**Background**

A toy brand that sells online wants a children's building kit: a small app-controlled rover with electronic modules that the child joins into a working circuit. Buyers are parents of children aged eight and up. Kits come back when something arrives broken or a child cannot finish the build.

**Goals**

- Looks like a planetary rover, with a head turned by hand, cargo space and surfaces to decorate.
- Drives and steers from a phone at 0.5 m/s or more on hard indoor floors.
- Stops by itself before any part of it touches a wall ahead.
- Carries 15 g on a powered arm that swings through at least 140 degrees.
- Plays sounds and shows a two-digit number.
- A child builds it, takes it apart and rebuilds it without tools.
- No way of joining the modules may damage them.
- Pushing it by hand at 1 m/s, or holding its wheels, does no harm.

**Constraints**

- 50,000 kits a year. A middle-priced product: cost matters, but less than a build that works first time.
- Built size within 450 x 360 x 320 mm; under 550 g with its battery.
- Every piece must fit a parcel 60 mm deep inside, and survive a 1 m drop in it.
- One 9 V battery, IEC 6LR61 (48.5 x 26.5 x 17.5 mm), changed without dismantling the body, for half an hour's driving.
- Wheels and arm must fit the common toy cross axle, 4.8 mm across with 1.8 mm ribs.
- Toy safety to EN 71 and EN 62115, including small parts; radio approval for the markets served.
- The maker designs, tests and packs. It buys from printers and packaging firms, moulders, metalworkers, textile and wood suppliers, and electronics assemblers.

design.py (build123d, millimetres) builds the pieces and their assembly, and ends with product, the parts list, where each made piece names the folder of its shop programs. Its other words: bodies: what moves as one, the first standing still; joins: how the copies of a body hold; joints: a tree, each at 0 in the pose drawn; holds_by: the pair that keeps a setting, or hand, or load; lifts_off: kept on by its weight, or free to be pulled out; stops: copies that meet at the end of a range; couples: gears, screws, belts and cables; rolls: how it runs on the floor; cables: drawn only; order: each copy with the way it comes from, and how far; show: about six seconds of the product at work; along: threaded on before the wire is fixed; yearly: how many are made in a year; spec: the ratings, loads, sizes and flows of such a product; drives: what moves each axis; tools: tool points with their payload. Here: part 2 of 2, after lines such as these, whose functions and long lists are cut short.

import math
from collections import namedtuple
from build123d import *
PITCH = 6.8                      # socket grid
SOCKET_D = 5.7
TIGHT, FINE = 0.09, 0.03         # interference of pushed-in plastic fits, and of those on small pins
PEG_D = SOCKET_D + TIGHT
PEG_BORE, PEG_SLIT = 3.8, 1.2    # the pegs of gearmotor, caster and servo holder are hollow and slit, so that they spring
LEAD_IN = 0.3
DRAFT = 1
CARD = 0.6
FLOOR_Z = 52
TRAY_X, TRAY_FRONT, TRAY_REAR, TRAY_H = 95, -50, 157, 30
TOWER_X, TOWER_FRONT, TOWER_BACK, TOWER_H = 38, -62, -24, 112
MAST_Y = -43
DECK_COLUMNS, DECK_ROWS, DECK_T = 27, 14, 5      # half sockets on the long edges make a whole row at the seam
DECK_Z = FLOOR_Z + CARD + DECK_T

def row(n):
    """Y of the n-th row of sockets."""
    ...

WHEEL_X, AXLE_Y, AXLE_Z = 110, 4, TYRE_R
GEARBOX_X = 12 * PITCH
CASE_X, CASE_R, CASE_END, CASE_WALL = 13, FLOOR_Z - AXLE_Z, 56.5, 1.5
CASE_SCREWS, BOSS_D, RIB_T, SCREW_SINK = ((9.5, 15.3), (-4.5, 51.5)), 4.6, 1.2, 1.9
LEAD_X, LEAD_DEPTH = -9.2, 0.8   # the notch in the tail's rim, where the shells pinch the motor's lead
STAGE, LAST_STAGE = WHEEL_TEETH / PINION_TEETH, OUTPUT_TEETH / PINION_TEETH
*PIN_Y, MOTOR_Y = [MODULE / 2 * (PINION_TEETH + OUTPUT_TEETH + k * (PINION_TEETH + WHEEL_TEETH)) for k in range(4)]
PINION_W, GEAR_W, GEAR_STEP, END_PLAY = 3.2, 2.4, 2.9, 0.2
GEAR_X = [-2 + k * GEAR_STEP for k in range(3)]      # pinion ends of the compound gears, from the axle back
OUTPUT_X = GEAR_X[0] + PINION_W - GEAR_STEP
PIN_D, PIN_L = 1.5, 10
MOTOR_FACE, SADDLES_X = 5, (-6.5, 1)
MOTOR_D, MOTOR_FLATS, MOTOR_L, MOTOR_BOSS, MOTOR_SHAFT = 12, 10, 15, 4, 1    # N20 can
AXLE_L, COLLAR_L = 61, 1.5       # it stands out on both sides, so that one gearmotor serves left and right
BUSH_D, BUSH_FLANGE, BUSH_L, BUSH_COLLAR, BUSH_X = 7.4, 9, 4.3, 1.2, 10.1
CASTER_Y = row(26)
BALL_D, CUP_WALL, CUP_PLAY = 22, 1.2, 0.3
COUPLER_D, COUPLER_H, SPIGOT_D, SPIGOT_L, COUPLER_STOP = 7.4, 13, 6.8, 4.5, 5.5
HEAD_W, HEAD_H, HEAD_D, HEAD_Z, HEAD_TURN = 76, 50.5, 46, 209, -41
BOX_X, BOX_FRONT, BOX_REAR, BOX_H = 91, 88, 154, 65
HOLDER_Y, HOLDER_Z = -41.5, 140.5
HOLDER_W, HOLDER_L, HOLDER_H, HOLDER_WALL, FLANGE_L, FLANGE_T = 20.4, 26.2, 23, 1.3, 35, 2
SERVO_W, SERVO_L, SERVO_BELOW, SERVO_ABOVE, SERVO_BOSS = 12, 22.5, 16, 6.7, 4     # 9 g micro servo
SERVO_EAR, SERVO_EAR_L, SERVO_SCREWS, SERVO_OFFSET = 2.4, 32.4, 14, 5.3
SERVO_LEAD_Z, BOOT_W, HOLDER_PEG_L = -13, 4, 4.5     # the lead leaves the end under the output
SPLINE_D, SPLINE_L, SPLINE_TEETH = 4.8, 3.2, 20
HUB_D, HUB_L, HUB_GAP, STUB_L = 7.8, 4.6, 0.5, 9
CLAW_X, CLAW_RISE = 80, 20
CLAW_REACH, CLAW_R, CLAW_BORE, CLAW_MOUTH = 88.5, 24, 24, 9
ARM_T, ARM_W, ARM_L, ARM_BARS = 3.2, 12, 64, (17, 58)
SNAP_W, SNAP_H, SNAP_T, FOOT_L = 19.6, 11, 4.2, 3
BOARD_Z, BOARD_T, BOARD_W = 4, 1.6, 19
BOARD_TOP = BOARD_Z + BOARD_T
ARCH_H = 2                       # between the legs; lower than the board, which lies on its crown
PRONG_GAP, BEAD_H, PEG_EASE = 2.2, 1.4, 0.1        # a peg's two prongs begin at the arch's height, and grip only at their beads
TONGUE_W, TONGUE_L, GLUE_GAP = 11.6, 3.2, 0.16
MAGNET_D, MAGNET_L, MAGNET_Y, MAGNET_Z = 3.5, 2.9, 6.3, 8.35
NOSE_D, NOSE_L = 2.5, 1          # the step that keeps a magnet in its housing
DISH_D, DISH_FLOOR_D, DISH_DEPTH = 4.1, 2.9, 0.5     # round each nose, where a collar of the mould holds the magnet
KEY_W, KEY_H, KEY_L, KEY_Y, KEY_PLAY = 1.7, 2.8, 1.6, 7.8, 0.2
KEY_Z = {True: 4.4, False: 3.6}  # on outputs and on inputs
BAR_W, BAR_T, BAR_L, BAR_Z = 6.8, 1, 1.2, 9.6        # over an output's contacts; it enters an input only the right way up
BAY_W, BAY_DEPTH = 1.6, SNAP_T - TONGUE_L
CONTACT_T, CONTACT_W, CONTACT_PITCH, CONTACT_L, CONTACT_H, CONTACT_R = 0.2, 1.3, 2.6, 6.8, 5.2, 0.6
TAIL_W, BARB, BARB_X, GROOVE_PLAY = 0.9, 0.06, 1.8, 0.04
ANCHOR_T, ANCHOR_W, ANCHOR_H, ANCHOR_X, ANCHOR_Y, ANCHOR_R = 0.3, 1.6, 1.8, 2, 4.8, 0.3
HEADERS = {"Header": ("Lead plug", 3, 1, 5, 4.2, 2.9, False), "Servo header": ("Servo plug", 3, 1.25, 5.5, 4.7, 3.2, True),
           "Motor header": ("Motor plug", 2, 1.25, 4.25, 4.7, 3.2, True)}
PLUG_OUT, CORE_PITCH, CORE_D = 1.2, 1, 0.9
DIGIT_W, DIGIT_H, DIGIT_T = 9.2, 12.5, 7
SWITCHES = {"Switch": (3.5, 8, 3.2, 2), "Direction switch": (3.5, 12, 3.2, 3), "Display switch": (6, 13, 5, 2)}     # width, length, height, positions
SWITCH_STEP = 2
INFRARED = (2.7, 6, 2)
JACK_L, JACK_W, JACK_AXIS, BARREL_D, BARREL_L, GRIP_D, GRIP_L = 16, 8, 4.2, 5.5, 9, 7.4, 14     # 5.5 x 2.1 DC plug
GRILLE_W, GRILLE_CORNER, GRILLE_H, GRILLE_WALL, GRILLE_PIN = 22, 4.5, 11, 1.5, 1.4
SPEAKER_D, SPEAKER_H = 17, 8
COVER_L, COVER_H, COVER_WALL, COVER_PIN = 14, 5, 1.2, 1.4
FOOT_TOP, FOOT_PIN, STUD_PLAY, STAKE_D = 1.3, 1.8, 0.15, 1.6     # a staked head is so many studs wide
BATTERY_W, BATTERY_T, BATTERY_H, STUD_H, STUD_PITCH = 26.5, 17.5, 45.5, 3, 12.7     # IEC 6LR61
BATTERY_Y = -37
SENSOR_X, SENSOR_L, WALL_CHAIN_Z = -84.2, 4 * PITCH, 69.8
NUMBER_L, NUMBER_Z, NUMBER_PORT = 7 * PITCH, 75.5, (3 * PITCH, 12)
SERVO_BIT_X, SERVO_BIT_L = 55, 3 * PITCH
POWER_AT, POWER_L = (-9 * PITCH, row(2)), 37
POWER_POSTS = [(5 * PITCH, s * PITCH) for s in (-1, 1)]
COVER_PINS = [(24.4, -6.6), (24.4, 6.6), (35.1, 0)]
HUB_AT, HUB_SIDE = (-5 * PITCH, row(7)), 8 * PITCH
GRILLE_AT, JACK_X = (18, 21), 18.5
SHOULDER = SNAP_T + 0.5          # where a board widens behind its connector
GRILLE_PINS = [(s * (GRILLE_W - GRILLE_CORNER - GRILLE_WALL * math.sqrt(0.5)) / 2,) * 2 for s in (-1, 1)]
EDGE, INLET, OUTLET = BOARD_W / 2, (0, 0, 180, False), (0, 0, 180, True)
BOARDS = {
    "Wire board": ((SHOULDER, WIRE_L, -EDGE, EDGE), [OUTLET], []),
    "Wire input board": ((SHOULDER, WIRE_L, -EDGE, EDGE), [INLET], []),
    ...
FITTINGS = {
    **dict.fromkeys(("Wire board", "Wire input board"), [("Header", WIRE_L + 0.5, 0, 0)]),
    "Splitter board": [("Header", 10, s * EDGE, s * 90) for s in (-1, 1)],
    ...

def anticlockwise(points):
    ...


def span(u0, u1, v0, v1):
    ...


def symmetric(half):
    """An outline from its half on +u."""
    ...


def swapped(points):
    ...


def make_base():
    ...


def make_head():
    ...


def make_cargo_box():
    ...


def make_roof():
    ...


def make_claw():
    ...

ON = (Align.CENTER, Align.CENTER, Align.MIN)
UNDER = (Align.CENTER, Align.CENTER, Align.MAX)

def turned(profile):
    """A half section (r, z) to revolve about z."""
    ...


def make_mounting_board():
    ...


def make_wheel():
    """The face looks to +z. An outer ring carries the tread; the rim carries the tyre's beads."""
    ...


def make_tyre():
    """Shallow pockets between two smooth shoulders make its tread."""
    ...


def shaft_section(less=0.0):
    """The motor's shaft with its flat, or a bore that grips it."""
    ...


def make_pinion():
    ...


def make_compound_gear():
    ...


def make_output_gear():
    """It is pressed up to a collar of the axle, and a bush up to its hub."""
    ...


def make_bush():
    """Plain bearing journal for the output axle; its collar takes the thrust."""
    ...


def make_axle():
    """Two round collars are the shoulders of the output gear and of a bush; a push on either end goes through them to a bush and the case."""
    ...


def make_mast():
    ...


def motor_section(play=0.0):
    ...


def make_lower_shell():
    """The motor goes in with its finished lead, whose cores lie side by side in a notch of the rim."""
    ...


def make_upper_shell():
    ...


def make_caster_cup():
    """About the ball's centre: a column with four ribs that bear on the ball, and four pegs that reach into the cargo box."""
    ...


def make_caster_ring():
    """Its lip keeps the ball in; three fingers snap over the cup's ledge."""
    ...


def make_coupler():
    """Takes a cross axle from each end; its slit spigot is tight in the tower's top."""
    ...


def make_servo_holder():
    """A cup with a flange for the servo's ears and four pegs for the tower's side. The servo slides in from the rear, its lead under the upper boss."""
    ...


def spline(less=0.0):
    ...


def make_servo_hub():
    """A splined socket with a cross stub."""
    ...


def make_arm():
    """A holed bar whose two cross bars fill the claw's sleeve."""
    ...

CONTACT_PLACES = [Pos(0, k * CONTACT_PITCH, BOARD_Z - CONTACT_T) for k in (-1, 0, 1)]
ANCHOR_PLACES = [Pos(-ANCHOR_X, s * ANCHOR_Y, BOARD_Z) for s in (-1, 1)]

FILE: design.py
MAGNET_PLACES = [Plane((-MAGNET_L, s * MAGNET_Y, MAGNET_Z), (0, 1, 0), (1, 0, 0)).location for s in (-1, 1)]


def inserts():
    """What a housing is moulded round."""
    anchor, magnet = make_anchor(), make_magnet()
    return [*[place * anchor for place in ANCHOR_PLACES], *[place * magnet for place in MAGNET_PLACES]]


def contact_bays(output):
    """A recess in the mating face for each contact: an output's leaf flexes in it, and an input's lies on its floor."""
    foot, top = BOARD_Z - 2 * CONTACT_T, BAR_Z - BAR_T / 2
    with BuildPart() as bays:
        for depth, end in [(BAY_DEPTH, top)] if output else [(BAY_DEPTH, BOARD_TOP), (CONTACT_T, top)]:
            with Locations([(0, place.position.Y, foot) for place in CONTACT_PLACES]):
                Box(depth, BAY_W, end - foot, align=(Align.MAX, Align.CENTER, Align.MIN))
    return bays.part


def connector_peg():
    """Centred on the mating face, so that a mated pair stands on two. The bead is oval: it presses only where the prongs give."""
    shank = (SOCKET_D - PEG_EASE) / 2
    with BuildPart() as pin:
        for z, across, along in ((-FOOT_L, shank - LEAD_IN, shank - LEAD_IN), (LEAD_IN - FOOT_L, shank, PEG_D / 2), (LEAD_IN + BEAD_H - FOOT_L, shank, PEG_D / 2),
                                 (2 * LEAD_IN + BEAD_H - FOOT_L, shank, shank), (1, shank, shank)):
            with BuildSketch(Plane.XY.offset(z)):
                Ellipse(along + 0.001, across, rotation=90)
        loft(ruled=True)
        Box(PEG_D, PEG_D + 1, 1, align=(Align.MIN, Align.CENTER, Align.MIN), mode=Mode.SUBTRACT)
    return pin.part


def housing(output):
    """Moulded round two magnets and two anchors, with a deep slot for the board's tongue and a groove for each contact's tail.
    Keys and recesses stand at other heights on outputs than on inputs, so that like ones stay apart.
    An output's bar and an input's groove keep the contacts of an upturned module apart."""
    back, roof, leg = Plane.YZ.offset(-SNAP_T), BOARD_T + GLUE_GAP, PITCH - PEG_D / 2
    pin, bays, held, play = connector_peg(), contact_bays(output), inserts(), 0 if output else KEY_PLAY
    with BuildPart() as body:
        with BuildSketch(Plane.YZ):
            with Locations((0, SNAP_H / 2)):
                RectangleRounded(SNAP_W, SNAP_H, 0.8)
        extrude(amount=-SNAP_T, taper=DRAFT * 0.6)
        with Locations((0, PITCH)):
            add(pin)
        with BuildSketch(Plane.YZ):
            for y, width in ((0, 2 * leg), (PITCH, PRONG_GAP)):
                with Locations((y, ARCH_H)):
                    RectangleRounded(width, ARCH_H + FOOT_L + 1, 0.8, align=(Align.CENTER, Align.MAX))
        extrude(amount=SNAP_T + 0.1, both=True, taper=-DRAFT * 0.6, mode=Mode.SUBTRACT)
        with BuildSketch(Plane.YZ):
            with Locations((KEY_Y, KEY_Z[output])):
                SlotOverall(KEY_H, KEY_W, rotation=90)
        extrude(amount=KEY_L, taper=5)
        with BuildSketch(Plane.YZ):
            with Locations((-KEY_Y, KEY_Z[not output])):
                SlotOverall(KEY_H + KEY_PLAY, KEY_W + KEY_PLAY, rotation=90)
        extrude(amount=-KEY_L - KEY_PLAY, mode=Mode.SUBTRACT)
        with BuildSketch(Plane.YZ):
            with Locations((0, BAR_Z)):
                RectangleRounded(BAR_W + play, BAR_T + play, LEAD_IN)
        if output:
            extrude(amount=BAR_L, taper=DRAFT)
        else:
            extrude(amount=-BAR_L - play, taper=DRAFT, mode=Mode.SUBTRACT)
        with Locations([place * Pos(Z=MAGNET_L) for place in MAGNET_PLACES]):
            Cone(DISH_FLOOR_D / 2, DISH_D / 2, DISH_DEPTH, align=UNDER, mode=Mode.SUBTRACT)
        with BuildSketch(back):
            with Locations((0, BOARD_Z)):
                Rectangle(TONGUE_W + GLUE_GAP, roof, align=(Align.CENTER, Align.MIN))
            with Locations([(place.position.Y, BOARD_Z) for place in CONTACT_PLACES]):
                Rectangle(TAIL_W + GROOVE_PLAY, CONTACT_T + GROOVE_PLAY, align=(Align.CENTER, Align.MAX))
        extrude(amount=TONGUE_L, mode=Mode.SUBTRACT)
        with BuildSketch(back):
            with Locations((0, BOARD_Z)):
                Rectangle(TONGUE_W + GLUE_GAP + 2 * LEAD_IN, roof + LEAD_IN, align=(Align.CENTER, Align.MIN))
        extrude(amount=LEAD_IN, taper=45, mode=Mode.SUBTRACT)
        add([bays, *held], mode=Mode.SUBTRACT)
    return body.part


def make_connector():
    """An output: sprung contacts, and north poles outward."""
    return housing(True)


def make_receptacle():
    """An input: flat contacts, and south poles outward."""
    return housing(False)


def angle_strip(length, height, t, radius, width):
    """Lies on z = 0 toward -x, and turns up at x = 0."""
    with BuildPart() as strip:
        with BuildSketch(Plane.XZ) as section:
            Polygon((-length, 0), (0, 0), (0, height), (-t, height), (-t, t), (-length, t), align=None)
            fillet(section.vertices().sort_by_distance((-t, t))[0], radius)
            fillet(section.vertices().sort_by_distance((0, 0))[0], radius + t)
        extrude(amount=width / 2, both=True)
    return strip.part


def tail_edge():
    """Half of a contact's tail, from its tip to its shoulder: distance from the mating face, half width."""
    half = TAIL_W / 2
    return [(CONTACT_L, half - 0.2), (CONTACT_L - 0.5, half), (BARB_X + 0.8, half), (BARB_X + 0.3, half + BARB), (BARB_X, half + BARB), (BARB_X - 0.1, half),
            (BAY_DEPTH, half), (BAY_DEPTH, CONTACT_W / 2)]


def make_contact():
    """Its barbed tail is stitched into a groove up to its shoulder, and soldered under the board.
    Free, an output's leaf stands 0.35 proud; mated, it presses with 0.5 N."""
    strip = angle_strip(CONTACT_L, CONTACT_H, CONTACT_T, CONTACT_R, CONTACT_W)
    with BuildPart() as contact:
        add(strip)
        with BuildSketch():
            Polygon(*anticlockwise(swapped(symmetric([(y, -x) for x, y in [*tail_edge(), (0, CONTACT_W / 2)]]))), align=None)
        extrude(amount=CONTACT_H, mode=Mode.INTERSECT)
    return contact.part


def make_flat_contact():
    """The same blank, bent square."""
    return make_contact()


def make_anchor():
    """Its hook is moulded into the housing, and its tab is soldered under the board."""
    strip = angle_strip(CONTACT_L - ANCHOR_X, ANCHOR_H, ANCHOR_T, ANCHOR_R, ANCHOR_W)
    with BuildPart() as anchor:
        add(mirror(strip, Plane.XY, mode=Mode.PRIVATE))
    return anchor.part


def stud(hole, grip, staked):
    """A stud that hangs from z = 0 through a hole: as moulded, or with its tail melted into a head."""
    r = (hole - STUD_PLAY) / 2
    tail, tip = 3.2 * r, 0.94 * r
    head = tail * (r * r + r * tip + tip * tip) / 3 / (STAKE_D * r) ** 2
    end = [(STAKE_D * r, -grip), (STAKE_D * r, -grip - head), (0, -grip - head)] if staked else [(tip, -grip - tail), (0, -grip - tail)]
    with BuildPart() as pin:
        revolve(turned([(0, 0), (r, 0), (r, -grip), *end]), Axis.Z)
    return pin.part


def foot_slit():
    with BuildSketch(Plane.YZ) as slit:
        Polygon(*symmetric([(PEG_SLIT / 2 + 0.1, -FOOT_L), (PEG_SLIT / 2, ARCH_H)]), align=None)
    return slit.sketch


def make_board_foot(staked=True):
    """Carries the far end of the power board. Its stud is staked on top of the board, in the open, before the cover goes on."""
    r, ceiling, pin = PEG_D / 2, BOARD_Z - FOOT_TOP, stud(FOOT_PIN, BOARD_T, staked)
    with BuildPart() as foot:
        revolve(turned([(0, ceiling), (r - 1.1, ceiling), (r - 1, -FOOT_L), (r - LEAD_IN, -FOOT_L), (r, LEAD_IN - FOOT_L), (r, 0), (r + 0.5, 0),
                        (r + 0.2, BOARD_Z), (0, BOARD_Z)]), Axis.Z)
        extrude(foot_slit(), PEG_D, both=True, mode=Mode.SUBTRACT)
        add(Pos(Z=BOARD_Z) * Rot(180, 0, 0) * pin)
    return foot.part


def make_power_cover(staked=True):
    """A clear lid over the converter and its lamp; its three studs are staked under the board."""
    middle, pin = POWER_L - COVER_L / 2, stud(COVER_PIN, BOARD_T, staked)
    with BuildPart() as cover:
        with BuildSketch():
            with Locations((middle, 0)):
                RectangleRounded(COVER_L, BOARD_W, 1.5)
        extrude(amount=COVER_H, taper=DRAFT)
        fillet(cover.edges().group_by(Axis.Z)[-1], 0.8)
        with BuildSketch():
            with Locations((middle, 0)):
                RectangleRounded(COVER_L - 2 * COVER_WALL, BOARD_W - 2 * COVER_WALL, 0.6)
        extrude(amount=COVER_H - COVER_WALL, taper=DRAFT, mode=Mode.SUBTRACT)
        with Locations(*COVER_PINS):
            Cone(COVER_PIN / 2 + 0.3, COVER_PIN / 2 + 0.4, COVER_H - COVER_WALL, align=ON)
            add(pin)
    return cover.part


def octagon(across, corner):
    with BuildSketch() as section:
        Rectangle(across, across)
        chamfer(section.vertices(), corner)
        fillet(section.vertices(), 2)
    return section.sketch


def make_speaker_cover(staked=True):
    pin = stud(GRILLE_PIN, BOARD_T, staked)
    with BuildPart() as cover:
        extrude(octagon(GRILLE_W, GRILLE_CORNER), GRILLE_H, taper=DRAFT)
        chamfer(cover.edges().group_by(Axis.Z)[-1], 0.7)
        extrude(octagon(GRILLE_W - 2 * GRILLE_WALL, GRILLE_CORNER - 0.9), GRILLE_H - GRILLE_WALL, taper=DRAFT, mode=Mode.SUBTRACT)
        with BuildSketch(Plane.XY.offset(GRILLE_H)):
            for r, mode in zip((8.4, 7.2, 6, 4.8, 3.6, 2.4), (Mode.ADD, Mode.SUBTRACT) * 3):
                Circle(r, mode=mode)
            for turn in (0, 90):
                Rectangle(GRILLE_W, 1.2, rotation=turn, mode=Mode.SUBTRACT)
            Circle(1)
        extrude(amount=-GRILLE_WALL, mode=Mode.SUBTRACT)
        with Locations(*GRILLE_PINS):
            add(pin)
    return cover.part


# ================================================================ Circuit boards
def board_outline(kind):
    (x0, x1, y0, y1), ports, _ = BOARDS[kind]
    with BuildSketch() as outline:
        Polygon(*span(x0, x1, y0, y1), align=None)
        free = [v for v in outline.vertices() if all(math.hypot(v.X - x, v.Y - y) > BOARD_W * 0.6 for x, y, *_ in ports)]
        if free:
            fillet(free, 1.5)
        for x, y, facing, _ in ports:
            with Locations(Location((x, y), facing)):
                if facing == 90 and y - SHOULDER < y1 - 0.1:
                    Rectangle(2 * SHOULDER, SNAP_W + 0.4, mode=Mode.SUBTRACT)
                with Locations((TONGUE_L - SNAP_T, 0)):
                    Rectangle(TONGUE_L + 1, TONGUE_W, align=(Align.MAX, Align.CENTER))
        straight = outline.edges().filter_by(GeomType.LINE)
        fillet([v for v in outline.vertices() if sum(e.distance_to(v) < 1e-6 for e in straight) == 2], 0.38)
    return outline.sketch


def board(kind):
    with BuildPart() as bare:
        extrude(board_outline(kind), BOARD_T, dir=(0, 0, 1))
        for x, y, d in BOARDS[kind][2]:
            with Locations((x, y)):
                Cylinder(d / 2, BOARD_T, align=ON, mode=Mode.SUBTRACT)
    return bare.part


def make_wire_board():
    return board("Wire board")


def make_wire_input_board():
    return board("Wire input board")


def make_splitter_board():
    return board("Splitter board")


def make_power_board():
    return board("Power board")


def make_sensor_board():
    return board("Sensor board")


def make_number_board():
    return board("Number board")


def make_servo_board():
    return board("Servo board")


def make_motor_board():
    return board("Motor board")


def make_hub_board():
    return board("Hub board")


# ================================================================ Bought parts
def make_motor():
    """N20 can, shaft toward +x from its face at x = 0, with two solder tags."""
    with BuildPart() as can:
        extrude(motor_section(), MOTOR_L, dir=(-1, 0, 0))
        with Locations(Plane.YZ):
            Cylinder(MOTOR_BOSS / 2, 0.8, align=ON)
            with Locations((0, 0, -MOTOR_L)):
                Cylinder(MOTOR_BOSS / 2, 1.3, align=UNDER)
                with Locations((0, 4), (0, -4)):
                    Box(1.5, 0.3, 1.1, align=UNDER)
            with Locations((0, 0, 1)):
                Cylinder(MOTOR_SHAFT / 2 + 0.02, MOTOR_L + 1, align=UNDER, mode=Mode.SUBTRACT)
            with Locations((0, 0, -1)):
                Cylinder(3.7, MOTOR_L - 3, align=UNDER, mode=Mode.SUBTRACT)
    return can.part


def make_rotor():
    with BuildPart() as rotor:
        r = MOTOR_SHAFT / 2
        revolve(turned([(0, 0.1 - MOTOR_L), (r, 0.1 - MOTOR_L), (r, 2.1 - MOTOR_L), (1.3, 2.1 - MOTOR_L), (1.3, 5 - MOTOR_L), (3.5, 5 - MOTOR_L),
                        (3.5, -2), (1, -2), (1, -1.1), (r, -1.1), (r, 1.2), (0, 1.2)]), Axis.Z)
        extrude(Pos(Z=1.2) * shaft_section(), 3.6)
    return rotor.part


def make_gear_pin():
    with BuildPart() as pin:
        Cylinder(PIN_D / 2, PIN_L, align=ON)
        chamfer(pin.edges().filter_by(GeomType.CIRCLE), 0.15)
    return pin.part


def tapping_screw(length, d=2.2, head=4.2):
    with BuildPart() as screw:
        revolve(turned([(0, -length), (0.2, -length), (d / 2, 0.8 * d - length), (d / 2, 0), (head / 2, 0), (head / 2, 1.05), (head / 3, 1.8), (0, 1.8)]), Axis.Z)
        with Locations((0, 0, 1.8)):
            Box(2.2, 0.5, 1, align=UNDER, mode=Mode.SUBTRACT)
            Box(0.5, 2.2, 1, align=UNDER, mode=Mode.SUBTRACT)
    return screw.part


def make_case_screw():
    return tapping_screw(16)


def make_servo_screw():
    return tapping_screw(9.5)


def make_caster_ball():
    with BuildPart() as ball:
        Sphere(BALL_D / 2)
    return ball.part


def make_servo():
    """The underside of its ears is z = 0; the lead leaves its end toward +x."""
    with BuildPart() as case:
        with BuildSketch(Plane.XY.offset(-SERVO_BELOW)):
            RectangleRounded(SERVO_L, SERVO_W, 0.8)
        extrude(amount=SERVO_BELOW + SERVO_ABOVE)
        with BuildSketch():
            RectangleRounded(SERVO_EAR_L, SERVO_W, 1)
            with Locations([(s * SERVO_SCREWS, 0) for s in (-1, 1)]):
                Circle(1.15, mode=Mode.SUBTRACT)
        extrude(amount=SERVO_EAR)
        with BuildSketch(Plane.XY.offset(SERVO_ABOVE)):
            with Locations((SERVO_OFFSET, 0)):
                Circle(SERVO_W / 2 - 0.2)
            with Locations((-0.8, 0)):
                Circle(2.8)
        extrude(amount=SERVO_BOSS)
        with Locations((SERVO_L / 2, 0, SERVO_LEAD_Z)):
            Box(2, BOOT_W, 2)
        with Locations((SERVO_OFFSET, 0, SERVO_ABOVE + SERVO_BOSS)):
            Cylinder(SPLINE_D / 2 + 0.05, 8, align=UNDER, mode=Mode.SUBTRACT)
        with Locations((SERVO_OFFSET, 0, SERVO_ABOVE + SERVO_BOSS - 2)):
            Cylinder(4.7, 2.2, align=UNDER, mode=Mode.SUBTRACT)
    return case.part


def make_servo_output():
    with BuildPart() as output:
        extrude(spline(), SPLINE_L)
        Cylinder(SPLINE_D / 2, 7.9, align=UNDER)
        with Locations((0, 0, -2.1)):
            Cylinder(4.5, 2, align=UNDER)
    return output.part


def make_magnet():
    with BuildPart() as magnet:
        Cylinder(MAGNET_D / 2, MAGNET_L - NOSE_L, align=ON)
        Cylinder(NOSE_D / 2, MAGNET_L, align=ON)
    return magnet.part


def header(kind):
    """Its mouth is at x = 0."""
    *_, w, l, h, _ = HEADERS[kind]
    with BuildPart() as case:
        Box(l, w, h, align=(Align.MAX, Align.CENTER, Align.MIN))
        with Locations((0, 0, h / 2)):
            Box(3, w - 1, h - 1, align=(Align.MAX, Align.CENTER, Align.CENTER), mode=Mode.SUBTRACT)
    return case.part


def lead_plug(kind):
    *_, w, l, h, _ = HEADERS[kind]
    with BuildPart() as plug:
        with Locations((0, 0, h / 2)):
            Box(3, w - 1 + FINE, h - 1, align=(Align.MAX, Align.CENTER, Align.CENTER))
            Box(PLUG_OUT, w - 1, h - 0.6, align=(Align.MIN, Align.CENTER, Align.CENTER))
            with Locations((PLUG_OUT, 0, 0)):
                Box(0.6, w, h - 0.6, align=(Align.MAX, Align.CENTER, Align.CENTER))
    return plug.part


def make_header():
    return header("Header")


def make_lead_plug():
    return lead_plug("Header")


def make_servo_header():
    return header("Servo header")


def make_servo_plug():
    return lead_plug("Servo header")


def make_motor_header():
    return header("Motor header")


def make_motor_plug():
    return lead_plug("Motor header")


def switch_case(kind):
    w, l, h, positions = SWITCHES[kind]
    with BuildPart() as case:
        Box(w, l, h, align=ON)
        with Locations((0, 0, h)):
            Box(w * 0.45 + 0.1, w * 0.45 + (positions - 1) * SWITCH_STEP, 1, align=UNDER, mode=Mode.SUBTRACT)
        with Locations((0, 0, h - 0.4)):
            Box(w * 0.7 + 0.1, l - 0.8, 1.1, align=UNDER, mode=Mode.SUBTRACT)
    return case.part


def switch_slider(kind):
    w, l, h, positions = SWITCHES[kind]
    with BuildPart() as slider:
        with Locations((0, 0, h - 1.45)):
            Box(w * 0.7, l - 1 - (positions - 1) * SWITCH_STEP, 1, align=ON)
            Box(w * 0.45, w * 0.45, 1.45 + w * 0.5, align=ON)
    return slider.part


def make_switch():
    return switch_case("Switch")


def make_switch_slider():
    return switch_slider("Switch")


def make_direction_switch():
    return switch_case("Direction switch")


def make_direction_switch_slider():
    return switch_slider("Direction switch")


def make_display_switch():
    return switch_case("Display switch")


def make_display_switch_slider():
    return switch_slider("Display switch")


def make_digit():
    with BuildPart() as digit:
        Box(DIGIT_W, DIGIT_H, DIGIT_T, align=ON)
        with BuildSketch(Plane.XY.offset(DIGIT_T)):
            with Locations([(0.55 * k, 4.3 * k) for k in (-1, 0, 1)]):
                SlotOverall(3.8, 0.8)
            with Locations([(2.3 * s + 0.28 * k, 2.15 * k) for s in (-1, 1) for k in (-1, 1)]):
                SlotOverall(3.5, 0.8, rotation=83)
        extrude(amount=-0.3, mode=Mode.SUBTRACT)
    return digit.part


def make_infrared_sensor():
    with BuildPart() as sensor:
        Box(*INFRARED, align=ON)
        with Locations([(0, s * 1.6, INFRARED[2] - 0.4) for s in (-1, 1)]):
            Sphere(1)
    return sensor.part


def make_speaker():
    r = SPEAKER_D / 2
    with BuildPart() as speaker:
        revolve(turned([(0, 0), (r, 0), (r, SPEAKER_H), (r - 1, SPEAKER_H), (3, SPEAKER_H - 2), (0, SPEAKER_H - 1.2)]), Axis.Z)
    return speaker.part


def make_jack():
    """Its mouth is at x = 0."""
    with BuildPart() as jack:
        Box(JACK_L, JACK_W - 1.5, JACK_AXIS - 1, align=(Align.MAX, Align.CENTER, Align.MIN))
        with Locations(Plane.YZ * Pos(0, JACK_AXIS)):
            Cylinder(JACK_W / 2 - 0.4, JACK_L, align=UNDER)
        Box(3, JACK_W, JACK_AXIS + JACK_W / 2, align=(Align.MAX, Align.CENTER, Align.MIN))
        with Locations(Plane.YZ * Pos(0, JACK_AXIS)):
            Cylinder(BARREL_D / 2, BARREL_L, align=UNDER, mode=Mode.SUBTRACT)
            Cylinder(1.05, BARREL_L, align=UNDER)
    return jack.part


def make_barrel_plug():
    r, grip = (BARREL_D + FINE) / 2, GRIP_D / 2
    with BuildPart() as plug:
        revolve(turned([(0, 0), (1.05, 0), (1.05, -BARREL_L), (r - LEAD_IN, -BARREL_L), (r, LEAD_IN - BARREL_L), (r, 0), (grip, 0), (grip, GRIP_L - 6),
                        (2.4, GRIP_L - 4), (1.9, GRIP_L), (0, GRIP_L)]), Axis.Z)
    return plug.part


def make_battery():
    with BuildPart() as battery:
        with BuildSketch():
            RectangleRounded(BATTERY_W, BATTERY_T, 2.5)
        extrude(amount=BATTERY_H)
        for s, d in ((-1, 5.7), (1, 8.4)):
            with Locations((s * STUD_PITCH / 2, 0, BATTERY_H)):
                Cylinder(d / 2, STUD_H, align=ON)
    return battery.part


def make_battery_snap():
    with BuildPart() as snap:
        with BuildSketch(Plane.XY.offset(0.5)):
            SlotOverall(BATTERY_W - 1, 13)
        extrude(amount=STUD_H + 2.5)
        for s, d in ((-1, 5.7), (1, 8.4)):
            with Locations((s * STUD_PITCH / 2, 0, 0)):
                Cylinder((d - TIGHT) / 2, STUD_H, align=ON, mode=Mode.SUBTRACT)
    return snap.part


# ================================================================ Layout
AT = {}                          # piece: the places of its copies
JOINS, ORDER = [], []
X, Y, Z = Vector(1, 0, 0), Vector(0, 1, 0), Vector(0, 0, 1)
ALONG_X = Plane((0, 0, 0), (0, 1, 0), (1, 0, 0)).location       # lays a piece's z along +x, and its x along +y


def put(piece, place):
    """Adds a copy, and gives its name."""
    AT.setdefault(piece, []).append(place)
    return f"{piece}-{len(AT[piece])}"


def point(place, x=0, y=0, z=0):
    return (place * Pos(x, y, z)).position


def way(place, x=0, y=0, z=0):
    return point(place, x, y, z) - place.position


def step(names, side=None, travel=None):
    names = [names] if isinstance(names, str) else list(names)
    return {"put": names} if side is None else {"put": names, "from": side, "travel": travel}


def group(name, *steps):
    ORDER.append({"group": name, "steps": list(steps)})
    return "@" + name


# ---- Body
put("Base", Pos(0, 0, FLOOR_Z))
FRONT_DECK, REAR_DECK = [put("Mounting board", Pos(0, row((DECK_ROWS - 1) / 2 + k * (DECK_ROWS + 1)), FLOOR_Z + CARD)) for k in (0, 1)]
put("Cargo box", Pos(0, 0, DECK_Z))
put("Roof", Pos(0, 0, DECK_Z + BOX_H))
MAST_AT = Pos(0, MAST_Y, FLOOR_Z + TOWER_H) * Rot(0, 0, HEAD_TURN)
put("Coupler", MAST_AT)
put("Mast", MAST_AT * Pos(0, 0, COUPLER_STOP))
put("Head", Pos(0, MAST_Y, HEAD_Z) * Rot(0, 0, HEAD_TURN))
JOINS += [[FRONT_DECK, "Base-1", "rests"], [REAR_DECK, "Base-1", "rests"], ["Cargo box-1", REAR_DECK, "rests"], ["Roof-1", "Cargo box-1", "snap"],
          ["Mast-1", "Coupler-1", "press"], ["Head-1", "Mast-1", "press"]]
group("head", step("Mast-1"), step("Coupler-1", -Z, 10), step("Head-1", Z, 80))

# ---- Caster
CASTER_AT = Pos(0, CASTER_Y, BALL_D / 2)
for piece in ("Caster cup", "Caster ring", "Caster ball"):
    put(piece, CASTER_AT)
JOINS += [["Caster cup-1", REAR_DECK, "press"], ["Caster ring-1", "Caster cup-1", "snap"]]
group("caster", step("Caster cup-1"), step("Caster ball-1", -Z, 15), step("Caster ring-1", -Z, 25))

# ---- Wheel drives: the same gearmotor on both sides
BODIES, JOINTS, STOPS, COUPLES, DRIVES, GEARBOX_AT = {"frame": ["Base-1"]}, [], [], [], [], {}

for name, s in (("right", -1), ("left", 1)):
    box = GEARBOX_AT[name] = Pos(s * GEARBOX_X, AXLE_Y, AXLE_Z)
    lower, upper = put("Lower shell", box), put("Upper shell", box)
    screws = [put("Case screw", box * Pos(x, y, SCREW_SINK - CASE_R) * Rot(180, 0, 0)) for x, y in CASE_SCREWS]
    motor = put("Motor", box * Pos(MOTOR_FACE, MOTOR_Y))
    rotor = put("Rotor", box * Pos(MOTOR_FACE, MOTOR_Y) * ALONG_X)
    pinion = put("Pinion", box * Pos(GEAR_X[-1] + GEAR_STEP - 0.1, MOTOR_Y) * ALONG_X)
    gears = [put("Compound gear", box * Pos(x, y) * ALONG_X) for x, y in zip(GEAR_X, PIN_Y)]
    pins = [put("Gear pin", box * Pos(x + (PINION_W + GEAR_W - PIN_L) / 2, y) * ALONG_X) for x, y in zip(GEAR_X, PIN_Y)]
    axle = put("Axle", box * Pos(-AXLE_L / 2) * ALONG_X)
    output = put("Output gear", box * Pos(OUTPUT_X) * ALONG_X)
    bushes = [put("Bush", box * Rot(0, 0, turn) * Pos(BUSH_X) * ALONG_X) for turn in (0, 180)]
    wheel_at = Pos(s * WHEEL_X, AXLE_Y, AXLE_Z) * Rot(0, 0, 90 - 90 * s) * ALONG_X
    wheel, tyre = put("Wheel", wheel_at), put("Tyre", wheel_at)
    JOINS += [[upper, FRONT_DECK, "press"], [pinion, rotor, "press"], [tyre, wheel, "press"], *[[part, axle, "press"] for part in (output, *bushes, wheel)]]
    # The screwed shells shut motor and gear pins in. The tyre is stretched on and hooks over the wheel's ring

    train = [(f"{name} wheel", [axle, output, *bushes, wheel, tyre], output, 0), *[(f"{name} gear {k + 1}", [gear], gear, y) for k, (gear, y) in enumerate(zip(gears, PIN_Y))],
             (f"{name} rotor", [rotor, pinion], pinion, MOTOR_Y)]
    for body, copies, _, y in train:
        BODIES[body] = copies
        JOINTS.append({"name": body, "type": "hinge", "on": "frame", "moves": body, "at": point(box, 0, y), "axis": X})
    for (slow, _, big, y), (fast, _, small, _) in zip(train, train[1:]):
        COUPLES.append({"follows": fast, "drive": slow, "ratio": -(STAGE if y else LAST_STAGE), "between": [small, big]})
    DRIVES.append({"joint": f"{name} wheel", "by": [motor, rotor], "rated": 0.02, "peak": 0.029, "speed": 800})      # the peak is that at the driver's current limit

    shaft = group(f"{name} output", step(axle), step(output, -X, 35), step(bushes[0], X, 22), step(bushes[1], -X, 22))
    spindles = [group(f"{name} spindle {k + 1}", step(pin), step(gear, X, 10)) for k, (pin, gear) in enumerate(zip(pins, gears))]
    drive = group(f"{name} motor", step([motor, rotor]), step(pinion, X, 5))
    # The train is meshed in a nest, and lowered into the shell as one
    meshed = group(f"{name} train", step(shaft), *[step(spindle, X, 5) for spindle in spindles], step(drive, -X, 5))
    group(f"{name} gearmotor", step(lower), step(meshed, Z, 12), step(upper, Z, 12), step(screws, -Z, 18))
    group(f"{name} wheel", step(wheel), step(tyre, s * X, 15))

# ---- Arm
HOLDER_AT = Plane((TOWER_X, HOLDER_Y, HOLDER_Z), (0, 0, 1), (1, 0, 0)).location
SERVO_AT = HOLDER_AT * Pos(0, 0, HOLDER_H)
OUTPUT_AT = SERVO_AT * Pos(SERVO_OFFSET, 0, SERVO_ABOVE + SERVO_BOSS) * Rot(0, 0, 90 - CLAW_RISE)
CLAW_AT = Pos(CLAW_X - OUTPUT_AT.position.X) * OUTPUT_AT
put("Servo holder", HOLDER_AT)
put("Servo", SERVO_AT)
SERVO_FIXINGS = [put("Servo screw", SERVO_AT * Pos(s * SERVO_SCREWS, 0, SERVO_EAR)) for s in (-1, 1)]
put("Servo output", OUTPUT_AT)
put("Servo hub", OUTPUT_AT * Pos(0, 0, HUB_GAP))
put("Claw", CLAW_AT)
put("Arm", CLAW_AT * Pos(0, 0, CARD))
JOINS += [["Servo holder-1", "Base-1", "press"], ["Servo hub-1", "Servo output-1", "press"], ["Arm-1", "Servo hub-1", "press"], ["Claw-1", "Arm-1", "press"]]
group("servo", step("Servo holder-1"), step(["Servo-1", "Servo output-1"], Y, 20), step(SERVO_FIXINGS, X, 12), step("Servo hub-1", X, 5))
group("claw", step("Claw-1"), step("Arm-1", way(CLAW_AT, 1), 120))

# ---- Modules
Module = namedtuple("Module", "group place board connectors magnets plugs")


def module(name, kind, colour, place):
    """A board with its bought parts and its connectors. The parts are reflowed first. Then each housing is slid on with adhesive, and its contacts
    are stitched in; tails and anchors are laser-soldered from below, so that neither housings nor magnets see the oven."""
    up, pcb = way(place, z=1), put(kind, place * Pos(0, 0, BOARD_Z))
    steps, connectors, pairs, plugs, plugging = [step(pcb)], [], [], [], []
    for piece, x, y, turn in FITTINGS[kind]:
        seat = place * Pos(x, y, BOARD_TOP) * Rot(0, 0, turn)
        if piece in HEADERS:
            plug_kind, *_, length, height, upright = HEADERS[piece]
            seat *= Pos(height / 2, 0, length) * Rot(0, -90, 0) if upright else Pos()
        parts = [put(piece, seat)]
        JOINS.append([parts[0], pcb, "solder"])
        if piece in SWITCHES:
            switch, ends = f"{name} switch", [-SWITCH_STEP, (SWITCHES[piece][3] - 2) * SWITCH_STEP]
            parts.append(put(f"{piece} slider", seat * Pos(0, -sum(ends) / 2)))
            BODIES[switch] = parts[1:]
            JOINTS.append({"name": switch, "type": "slide", "on": "frame", "moves": switch, "at": seat.position, "axis": way(seat, y=1), "range": ends, "holds_by": parts})
            STOPS.extend({"joint": switch, "at": end, "between": parts} for end in ends)
        steps.append(step(parts, up, 10))
        if piece in HEADERS:
            plug = put(plug_kind, seat)
            JOINS.append([plug, parts[0], "press"])
            plugging.append(step(plug, way(seat, 1), 4))
            plugs.append(seat * Pos(PLUG_OUT, 0, height / 2))
    for x, y, facing, output in BOARDS[kind][1]:
        port = place * Pos(x, y) * Rot(0, 0, facing)
        out, body = way(port, 1), put(f"{colour} {'connector' if output else 'receptacle'}", port)
        magnets = [put("North magnet" if output else "South magnet", port * at) for at in MAGNET_PLACES]
        anchors = [put("Anchor", port * at) for at in ANCHOR_PLACES]
        contacts = [put("Contact" if output else "Flat contact", port * at) for at in CONTACT_PLACES]
        JOINS.extend([[body, pcb, "glue"], *[[body, held, "overmould"] for held in (*magnets, *anchors)], *[[tail, pcb, "solder"] for tail in (*anchors, *contacts)]])
        moulding = group(f"{name} housing {len(connectors) + 1}", step([*magnets, *anchors]), step(body, -out, 8))      # in the mould
        steps += [step(moulding, out, 7), step(contacts, out, 7)]
        connectors.append(body)
        pairs.append(magnets)
    return Module(group(name, *steps, *plugging), place, pcb, connectors, pairs, plugs)


def port_of(host, port):
    return BOARDS[host.board.rpartition("-")[0]][1][port]


def mate(name, kind, colour, host, port):
    """A module whose first connector holds on to one of the host's."""
    x, y, facing, _ = port_of(host, port)
    guest = module(name, kind, colour, host.place * Pos(x, y) * Rot(0, 0, facing))
    JOINS.extend([mine, theirs, "magnet"] for mine, theirs in zip(guest.magnets[0], reversed(host.magnets[port])))
    return guest


def wire_end(name, host, port):
    """The end of a wire module that suits one of the host's connectors."""
    return mate(name, "Wire input board" if port_of(host, port)[-1] else "Wire board", "Orange", host, port)


def chain(name, host, guests, *more):
    """Modules are joined first, and then pressed home together. A peg in the seam of the mounting boards is only located there."""
    for part in (host, *guests):
        for connector in part.connectors:
            piece, _, number = connector.rpartition("-")
            past_seam = round((point(AT[piece][int(number) - 1], y=PITCH).Y - row(DECK_ROWS)) / PITCH)
            if past_seam:
                JOINS.append([connector, "Base-1" if way(part.place, z=1).Y < -0.5 else REAR_DECK if past_seam > 0 else FRONT_DECK, "press"])
    return group(name, step(host.group), *[step(guest.group, way(guest.place, 1), 5) for guest in guests], *more)


def on_wall(x, y, z):
    return Pos(x, y, z) * Plane.XZ.location


sensor = module("proximity sensor", "Sensor board", "Pink", on_wall(SENSOR_X, TRAY_FRONT, WALL_CHAIN_Z))
sensor_in, sensor_out = [wire_end(f"sensor wire {k + 1}", sensor, k) for k in (0, 1)]
chain("sensor chain", sensor, [sensor_in, sensor_out])

number = module("number", "Number board", "Green", on_wall(-NUMBER_L / 2, TOWER_FRONT, NUMBER_Z))
number_in, number_out = [wire_end(f"number wire {k + 1}", number, k) for k in (0, 1)]
chain("number chain", number, [number_in, number_out])

servo_bit = module("servo module", "Servo board", "Green", on_wall(SERVO_BIT_X, TRAY_FRONT, WALL_CHAIN_Z))
servo_in = wire_end("servo wire", servo_bit, 0)
chain("servo chain", servo_bit, [servo_in])

hub = module("hub", "Hub board", "Orange", Pos(*HUB_AT, DECK_Z))
hub_power, hub_sense, hub_number = [wire_end(f"hub wire {k + 1}", hub, port) for k, port in enumerate((0, 1, 5))]
right_bit, left_bit = [mate(f"{name} motor module", "Motor board", "Green", hub, port) for name, port in (("right", 3), ("left", 4))]
put("Speaker cover", hub.place * Pos(*GRILLE_AT, BOARD_TOP))
JOINS.append(["Speaker cover-1", hub.board, "stake"])
chain("hub chain", hub, [hub_power, hub_sense, hub_number, right_bit, left_bit], step("Speaker cover-1", Z, 12))

power = module("power", "Power board", "Blue", Pos(*POWER_AT, DECK_Z) * Rot(0, 0, 90))
splitter = mate("splitter", "Splitter board", "Orange", power, 0)
POWER_FEET = [put("Board foot", power.place * Pos(x, y)) for x, y in POWER_POSTS]
put("Power cover", power.place * Pos(0, 0, BOARD_TOP))
PLUG_AT = power.place * Pos(JACK_X, -EDGE, BOARD_TOP + JACK_AXIS) * Rot(0, 0, -90) * ALONG_X
put("Barrel plug", PLUG_AT)
JOINS += [*[[part, power.board, "stake"] for part in ("Power cover-1", *POWER_FEET)], *[[foot, FRONT_DECK, "press"] for foot in POWER_FEET], ["Barrel plug-1", "Jack-1", "press"]]
chain("power chain", power, [splitter], step(POWER_FEET, -Z, 8), step("Power cover-1", Z, 10), step("Barrel plug-1", X, 10))

# ---- Battery
put("Battery", Pos(0, BATTERY_Y, DECK_Z))
SNAP_AT = Pos(0, BATTERY_Y, DECK_Z + BATTERY_H)
put("Battery snap", SNAP_AT)
JOINS += [["Battery-1", FRONT_DECK, "rests"], ["Battery snap-1", "Battery-1", "press"]]
group("battery", step("Battery-1"), step("Battery snap-1", Z, 5))

ORDER += [
    step("Base-1"),
    {"put": [FRONT_DECK], "path": [[0, 50, 0], [0, 0, 120]]},
    step(REAR_DECK, Z, 35),
    step("@power chain", Z, 40), step("@hub chain", Z, 40),      # while the tray still lies flat on the table, so that no axle takes the push
    step("@sensor chain", -Y, 10), step("@number chain", -Y, 10), step("@servo chain", -Y, 10),
    step(["@right gearmotor"], -Z, 10), step(["@left gearmotor"], -Z, 10), step("@caster", -Z, 10),
    step("@right wheel", -X, 20), step("@left wheel", X, 20),
    step("@servo", X, 10), step("@claw", X, 10), step("@head", Z, 10),
    step("Cargo box-1", Z, 30), step("Roof-1", Z, 10),
    {"put": ["@battery"], "path": [[0, 0, 30], [0, 60, 0], [0, 0, 150]]}]      # it is changed through the tower's open back


# ================================================================ Leads
def course(points, first, last):
    """The points of a lead with its direction at each."""
    points = [Vector(p) for p in points]
    turns = [((b - a).normalized() + (c - b).normalized()).normalized() for a, b, c in zip(points, points[1:], points[2:])]
    return list(zip(points, [Vector(first), *turns, Vector(last)]))


def ribbon(path, first, last, colours, d=CORE_D):
    """Cores that lie side by side along a course, and twist evenly from the first across direction to the last."""
    across = [Vector(first)]
    for (_, before), (_, along) in zip(path, path[1:]):
        pivot = before.cross(along)
        across.append(across[-1].rotate(Axis((0, 0, 0), pivot), before.get_angle(along)) if pivot.length > 1e-6 else across[-1])
    twist = math.degrees(math.atan2(across[-1].cross(Vector(last)).dot(path[-1][1]), across[-1].dot(Vector(last))))
    across = [v.rotate(Axis((0, 0, 0), along), twist * k / (len(path) - 1)) for k, (v, (_, along)) in enumerate(zip(across, path))]
    return [{"d": d, "finish": colour, "through": [["frame", p + v * CORE_PITCH * (k - (len(colours) - 1) / 2), along] for (p, along), v in zip(path, across)]}
            for k, colour in enumerate(colours)]


BUS = ("#f07018 plastic", "white plastic", "#d8201c plastic")      # ground, signal, 5 V
SERVO_CORES = ("#5a2c18 plastic", "#d8201c plastic", "#f07018 plastic")      # ground, 5 V, pulse


def lead(start, via, end, colours=BUS):
    """A three-core lead in the direction of its signal, wired pin to pin. Every bus header has ground on pin 1 and 5 V on pin 3, so no swap reverses them."""
    return ribbon(course([start.position, *via, end.position], way(start, 1), way(end, -1)), way(start, y=-1), way(end, y=-1), colours)


def motor_lead(name, via, plug):
    """Two cores from a motor's tags, through the notch in the case's tail, to its plug, which passes a socket of the deck."""
    box, tags = GEARBOX_AT[name], MOTOR_FACE - MOTOR_L - 0.75
    notch = [point(box, LEAD_X, y, -LEAD_DEPTH / 2) for y in (CASE_END - CASE_WALL - 1, CASE_END + 1)]
    cores = ribbon(course([*notch, *via, plug.position], Y, way(plug, -1)), X, way(plug, y=1), ("light grey plastic",) * 2)
    for core, side in zip(cores, (-1, 1)):
        core["through"][1][2] = Y
        core["through"].insert(0, ["frame", point(box, tags, MOTOR_Y + 0.75, 4 * side), Y])
    return cores


# Rails and loads:
#   9 V, 0.3 A driving, 0.9 A with all three drives stalled: battery > snap > cable > plug > jack > resettable fuse > polarity MOSFET >
#     load switch (a 4 A MOSFET whose gate the slide switch works) > step-down converter. The switch cuts all drives; there is no stop button.
#   5 V, 1.2 A of the converter's 2 A: converter > splitter; every connector passes ground, signal and 5 V on.
#   Hub (40 mA, 120 mA with the speaker; its own 3.3 V rail for the radio): fed by both splitter leads, which so share the stall
#     current within their plugs' 1 A: two thirds go directly, one third through the sensor.
#   Proximity sensor (10 mA, with its own 3.3 V rail; a capacitor gives the emitter's pulses): its signal reaches the hub's second input by the first wire.
#     It sees 300 mm; the claw reaches 90 beyond it, and the rover stops in 90 more.
#   Wheel motors: a bridge chip on each motor module, on hub outputs 1 and 2; two-core leads. The chip limits the current to 0.2 A, so that a held
#     motor loses 0.65 W and stays near 70 C, and both wheels together give 0.058 N m, where the tail lifts at 0.108 (0.089 with the claw's load).
#     Without a signal it coasts. The firmware slows the rover at 2 m/s2, where the tail lifts at 3.2
#     When the rover is pushed by hand, a 5.6 V zener on each motor module takes what its motor generates.
#   Display (30 mA): hub output 3 by the second wire. Servo (0.6 A at stall): the servo module, by the third wire and the servo's lead.
CABLES = [
    *ribbon(course([point(SNAP_AT, 0, 6.5, 4), (-2, -22, 106), (-12, -12, 98), (-22, -10, 84), (-28, -10.5, 72), point(PLUG_AT, z=GRIP_L)], Y, -X), X, Y, ("white plastic",) * 2, d=1),
    *lead(splitter.plugs[0], [(-80, -37, 65.5), (-88, -29, 67), (-96, -27, 68), (-102, -34, 69), (-103, -46, 69.5), (-102, -54, 69.8)], sensor_in.plugs[0]),
    *lead(splitter.plugs[1], [(-44.5, -35, 63), (-43.5, -24, 60.5), (-45, -10, 60), (-48, 6, 60.2), (-55, 15, 61), (-55, 23, 64)], hub_power.plugs[0]),
    *lead(sensor_out.plugs[0], [(-40.2, -57, 74.5), (-43.5, -56, 83), (-50, -51, 89), (-56, -43, 85), (-53, -28, 77), (-44, -13, 75.5), (-32, -3, 76), (-21, -7, 76),
                                (-14.5, -13, 72), (-13.6, -13, 66.5)], hub_sense.plugs[0]),
    *lead(hub_number.plugs[0], [(6.8, -13, 67), (4, -13, 76), (-8, -4, 80), (-28, 0, 80), (-44, -10, 80), (-50, -27, 81), (-48, -43, 91), (-46, -52, 95), (-45.5, -60, 89),
                                (-44, -66.5, 79)], number_in.plugs[0]),
    *lead(number_out.plugs[0], [(44.5, -68.5, 78), (51, -67, 85), (49, -63, 93), (42.5, -59, 89), (40, -57, 75)], servo_in.plugs[0]),
    *lead(servo_bit.plugs[0], [(66, -67, 66), (68, -69, 76), (68, -62, 86), (66, -51, 88), (60, -38, 85), (50, -24, 95), (47, -19, 118), (47, -22, 146), (47.5, -29, 159), (48, -38, 160)],
          SERVO_AT * Pos(SERVO_L / 2 + 1, 0, SERVO_LEAD_Z), SERVO_CORES),
    *motor_lead("right", [(-94.5, 65.5, 42.5), (-98.2, 61, 45), (-98.2, 40, 52), (-98.2, 14, 62), (-96.5, 2, 66.5), (-88, -0.5, 70), (-72, 3, 73.5), (-55, 4, 74),
                          (-36, 5, 73), (-14, 5, 73.5), (12, 7, 74), (28, 14, 77)], right_bit.plugs[0]),
    *motor_lead("left", [(68.7, 65.5, 42.5), (65, 61, 45), (65, 30, 48.5), (66, -16, 47), (67.7, -25.5, 46), (10 * PITCH, row(2), FLOOR_Z), (10 * PITCH, row(2), DECK_Z + 1),
                        (67, -22, 67), (61, 10, 75), (46, 37, 79)], left_bit.plugs[0]),
]


def copies(name, piece):
    return [place * piece for place in AT[name]]


if __name__ == "__main__":
    connector, receptacle, magnet = make_connector(), make_receptacle(), make_magnet()
    assembly = Compound(children=[
        *copies("Base", make_base()),  # Base
        *copies("Mounting board", make_mounting_board()),  # Mounting board
        *copies("Cargo box", make_cargo_box()),  # Cargo box
        *copies("Roof", make_roof()),  # Roof
        *copies("Coupler", make_coupler()),  # Coupler
        *copies("Mast", make_mast()),  # Mast
        *copies("Head", make_head()),  # Head
        *copies("Caster cup", make_caster_cup()),  # Caster cup
        *copies("Caster ring", make_caster_ring()),  # Caster ring
        *copies("Caster ball", make_caster_ball()),  # Caster ball
        *copies("Lower shell", make_lower_shell()),  # Lower shell
        *copies("Upper shell", make_upper_shell()),  # Upper shell
        *copies("Case screw", make_case_screw()),  # Case screw
        *copies("Motor", make_motor()),  # Motor
        *copies("Rotor", make_rotor()),  # Rotor
        *copies("Pinion", make_pinion()),  # Pinion
        *copies("Compound gear", make_compound_gear()),  # Compound gear
        *copies("Gear pin", make_gear_pin()),  # Gear pin
        *copies("Axle", make_axle()),  # Axle
        *copies("Output gear", make_output_gear()),  # Output gear
        *copies("Bush", make_bush()),  # Bush
        *copies("Wheel", make_wheel()),  # Wheel
        *copies("Tyre", make_tyre()),  # Tyre
        *copies("Servo holder", make_servo_holder()),  # Servo holder
        *copies("Servo", make_servo()),  # Servo
        *copies("Servo screw", make_servo_screw()),  # Servo screw
        *copies("Servo output", make_servo_output()),  # Servo output
        *copies("Servo hub", make_servo_hub()),  # Servo hub
        *copies("Claw", make_claw()),  # Claw
        *copies("Arm", make_arm()),  # Arm
        *copies("Wire board", make_wire_board()),  # Wire board
        *copies("Wire input board", make_wire_input_board()),  # Wire input board
        *copies("Splitter board", make_splitter_board()),  # Splitter board
        *copies("Power board", make_power_board()),  # Power board
        *copies("Sensor board", make_sensor_board()),  # Sensor board
        *copies("Number board", make_number_board()),  # Number board
        *copies("Servo board", make_servo_board()),  # Servo board
        *copies("Motor board", make_motor_board()),  # Motor board
        *copies("Hub board", make_hub_board()),  # Hub board
        *copies("Orange connector", connector),  # Orange connector
        *copies("Pink connector", connector),  # Pink connector
        *copies("Green connector", connector),  # Green connector
        *copies("Blue connector", connector),  # Blue connector
        *copies("Orange receptacle", receptacle),  # Orange receptacle
        *copies("Pink receptacle", receptacle),  # Pink receptacle
        *copies("Green receptacle", receptacle),  # Green receptacle
        *copies("North magnet", magnet),  # North magnet
        *copies("South magnet", magnet),  # South magnet
        *copies("Anchor", make_anchor()),  # Anchor
        *copies("Contact", make_contact()),  # Contact
        *copies("Flat contact", make_flat_contact()),  # Flat contact
        *copies("Header", make_header()),  # Header
        *copies("Lead plug", make_lead_plug()),  # Lead plug
        *copies("Servo header", make_servo_header()),  # Servo header
        *copies("Servo plug", make_servo_plug()),  # Servo plug
        *copies("Motor header", make_motor_header()),  # Motor header
        *copies("Motor plug", make_motor_plug()),  # Motor plug
        *copies("Switch", make_switch()),  # Switch
        *copies("Switch slider", make_switch_slider()),  # Switch slider
        *copies("Display switch", make_display_switch()),  # Display switch
        *copies("Display switch slider", make_display_switch_slider()),  # Display switch slider
        *copies("Digit", make_digit()),  # Digit
        *copies("Infrared sensor", make_infrared_sensor()),  # Infrared sensor
        *copies("Speaker", make_speaker()),  # Speaker
        *copies("Speaker cover", make_speaker_cover()),  # Speaker cover
        *copies("Jack", make_jack()),  # Jack
        *copies("Barrel plug", make_barrel_plug()),  # Barrel plug
        *copies("Board foot", make_board_foot()),  # Board foot
        *copies("Power cover", make_power_cover()),  # Power cover
        *copies("Battery", make_battery()),  # Battery
        *copies("Battery snap", make_battery_snap()),  # Battery snap
        *copies("Direction switch", make_direction_switch()),  # Direction switch
        *copies("Direction switch slider", make_direction_switch_slider()),  # Direction switch slider
    ])


def made(material, finish, *names, folder=None, **more):
    return {name: {"folder": folder or name.lower().replace(" ", "_"), "material": material, "finish": finish, **more} for name in names}


def bought(what, finish, material, grams):
    return {"bought": what, "finish": finish, "material": material, "grams": grams}


WHITE, BLACK, PURPLE, CREAM = "white plastic", "black plastic", "#6f119c paint", "#f1ead6 plastic"
ORANGE, PINK, GREEN, BLUE = "#f86a0c plastic", "#f5149b plastic", "#86dc0a plastic", "#3c32b4 plastic"
MAGNET = f"stepped neodymium disc magnet N35SH for insert moulding, 150 C, {MAGNET_D} and {NOSE_D} mm across, nickel plated"
MOTOR, SERVO = "brushed DC motor N20, 5 V 1 W, 12000 rpm, 1 mN m stall, shaft with a flat", "micro servo 9 g, 5 V, 0.16 N m"
SWITCH, MODE_SWITCH = "miniature slide switch, two positions, 12 V 0.3 A", "slide switch, display mode, 12 V 0.3 A"
DIRECTION_SWITCH = "miniature slide switch, three positions, 12 V 0.3 A"
product = {
    "name": "Space rover inventor kit",
    "yearly": 50000,
    "pieces": {
        **made("card", "white paint", "Base", "Head", "Cargo box"),
        **made("card", PURPLE, "Roof", "Claw"),
        **made("ABS", WHITE, "Mounting board", "Wheel", "Lower shell", "Upper shell", "Mast", "Coupler", "Servo holder", "Arm", "Caster ring"),
        **made("ABS", BLACK, "Caster cup"),
        **made("ABS", "light grey plastic", "Speaker cover", set=True),
        **made("ABS", BLUE, "Board foot", set=True),
        **made("PC", "clear", "Power cover", set=True),
        **made("TPE", "black rubber", "Tyre"),
        **made("acetal (POM)", WHITE, "Compound gear", "Output gear", "Bush", "Axle", "Servo hub"),
        **made("PA6", WHITE, "Pinion"),
        **made("ABS", ORANGE, "Orange connector", folder="connector"),
        **made("ABS", PINK, "Pink connector", folder="connector"),
        **made("ABS", GREEN, "Green connector", folder="connector"),
        **made("ABS", BLUE, "Blue connector", folder="connector"),
        **made("ABS", ORANGE, "Orange receptacle", folder="receptacle"),
        **made("ABS", PINK, "Pink receptacle", folder="receptacle"),
        **made("ABS", GREEN, "Green receptacle", folder="receptacle"),
        **made("phosphor bronze", "gold", "Contact", "Flat contact"),
        **made("brass C260", "tin", "Anchor"),
        **made("FR4", WHITE, *BOARDS),
        "North magnet": bought(f"{MAGNET}, north at the nose", "chrome", "steel DC01", 0.17),
        "South magnet": bought(f"{MAGNET}, south at the nose", "chrome", "steel DC01", 0.17),
        "Gear pin": {"bought": f"ISO2338 {PIN_D}x{PIN_L}"},
        "Case screw": {"bought": "TAPPING 2.2x16"},
        "Servo screw": {"bought": "TAPPING 2.2x9.5", "finish": "blackened steel"},
        "Motor": bought(MOTOR, "zinc steel", "steel DC01", 3.8),
        "Rotor": bought(MOTOR, "steel", "steel DC01", 1.5),
        "Servo": bought(SERVO, BLACK, "ABS", 8.5),
        "Servo output": bought(SERVO, WHITE, "acetal (POM)", 0.5),
        "Caster ball": bought(f"acetal ball {BALL_D} mm", WHITE, "acetal (POM)", 7.9),
        "Header": bought("JST SH header, 3 ways, 1 A", CREAM, "PA6", 0.08),
        "Lead plug": bought("JST SH plug housing with crimps, 3 ways, 1 A", CREAM, "PA6", 0.06),
        "Servo header": bought("upright header, 1.25 mm pitch, 3 ways, 1 A", WHITE, "PA6", 0.12),
        "Servo plug": bought("plug housing with crimps, 1.25 mm pitch, 3 ways, 1 A", WHITE, "PA6", 0.08),
        "Motor header": bought("upright header, 1.25 mm pitch, 2 ways, 1 A", WHITE, "PA6", 0.1),
        "Motor plug": bought("plug housing with crimps, 1.25 mm pitch, 2 ways, 1 A", WHITE, "PA6", 0.06),
        "Switch": bought(SWITCH, "steel", "steel DC01", 0.2),
        "Switch slider": bought(SWITCH, BLACK, "acetal (POM)", 0.03),
        "Direction switch": bought(DIRECTION_SWITCH, "steel", "steel DC01", 0.3),
        "Direction switch slider": bought(DIRECTION_SWITCH, BLACK, "acetal (POM)", 0.04),
        "Display switch": bought(MODE_SWITCH, "steel", "steel DC01", 0.7),
        "Display switch slider": bought(MODE_SWITCH, BLACK, "acetal (POM)", 0.1),
        "Digit": bought("seven-segment LED digit, surface mount, common cathode, green, 2 V 10 mA", "#a4cc6a plastic", "PC", 1),
        "Infrared sensor": bought("pulsed infrared proximity sensor with daylight rejection, I2C, 940 nm, range 300 mm", BLACK, "PC", 0.06),
        "Speaker": bought("board-mount speaker 17 mm, 8 ohm 0.5 W", BLACK, "ABS", 2.5),
        "Jack": bought("low-profile DC barrel jack 5.5 x 2.1, 2 A", BLACK, "PA6", 1.2),
        "Barrel plug": bought("DC barrel plug 5.5 x 2.1, moulded on", WHITE, "PVC", 1.8),
        "Battery": bought("alkaline battery 6LR61, 9 V 550 mAh", "dark grey paint", "steel DC01", 46),
        "Battery snap": bought("9 V battery snap connector, moulded on", WHITE, "PVC", 2),
    },
    "bodies": {**BODIES, "arm": ["Servo output-1", "Servo hub-1", "Arm-1", "Claw-1"], "head": ["Coupler-1", "Mast-1", "Head-1"], "ball": ["Caster ball-1"]},
    "joins": JOINS,
    "joints": [
        *JOINTS,
        {"name": "arm", "type": "hinge", "on": "frame", "moves": "arm", "at": OUTPUT_AT.position, "axis": -X, "range": [-70, 90]},
        # The head is turned by hand; the card's grip on the coupler, not its weight, keeps it on, and it pulls straight out
        {"name": "head", "type": "hinge", "on": "frame", "moves": "head", "at": MAST_AT.position, "axis": Z, "lifts_off": True, "holds_by": ["Coupler-1", "Base-1"]},
        {"name": "caster", "type": "ball", "on": "frame", "moves": "ball", "at": CASTER_AT.position, "axis": X},
    ],
    "stops": STOPS,
    "couples": COUPLES,
    "drives": [*DRIVES, {"joint": "arm", "by": ["Servo-1", "Servo output-1"], "rated": 0.06, "peak": 0.16, "speed": 500}],
    "tools": [{"on": "Claw-1", "at": point(CLAW_AT, CLAW_REACH, 0, CARD + ARM_T / 2), "payload_kg": 0.015}],
    "rolls": {"along": -Y, "wheels": [["right wheel", "Tyre-1"], ["left wheel", "Tyre-2"], ["caster.turn", "Caster ball-1"]]},
    "cables": CABLES,
    "order": ORDER,
    "show": [
        {"move": {"head": -HEAD_TURN}, "seconds": 0.6},
        {"light": True, "move": {"roll": 200}, "seconds": 1.4},
        {"move": {"arm": -65}, "seconds": 0.8},
        {"move": {"arm": 85}, "seconds": 1.1},
        {"move": {"roll": 0, "arm": 0}, "seconds": 1.5},
        {"move": {"head": 0}, "seconds": 0.6},
    ],
    "spec": {"grams": 450, "volts": 9},
}
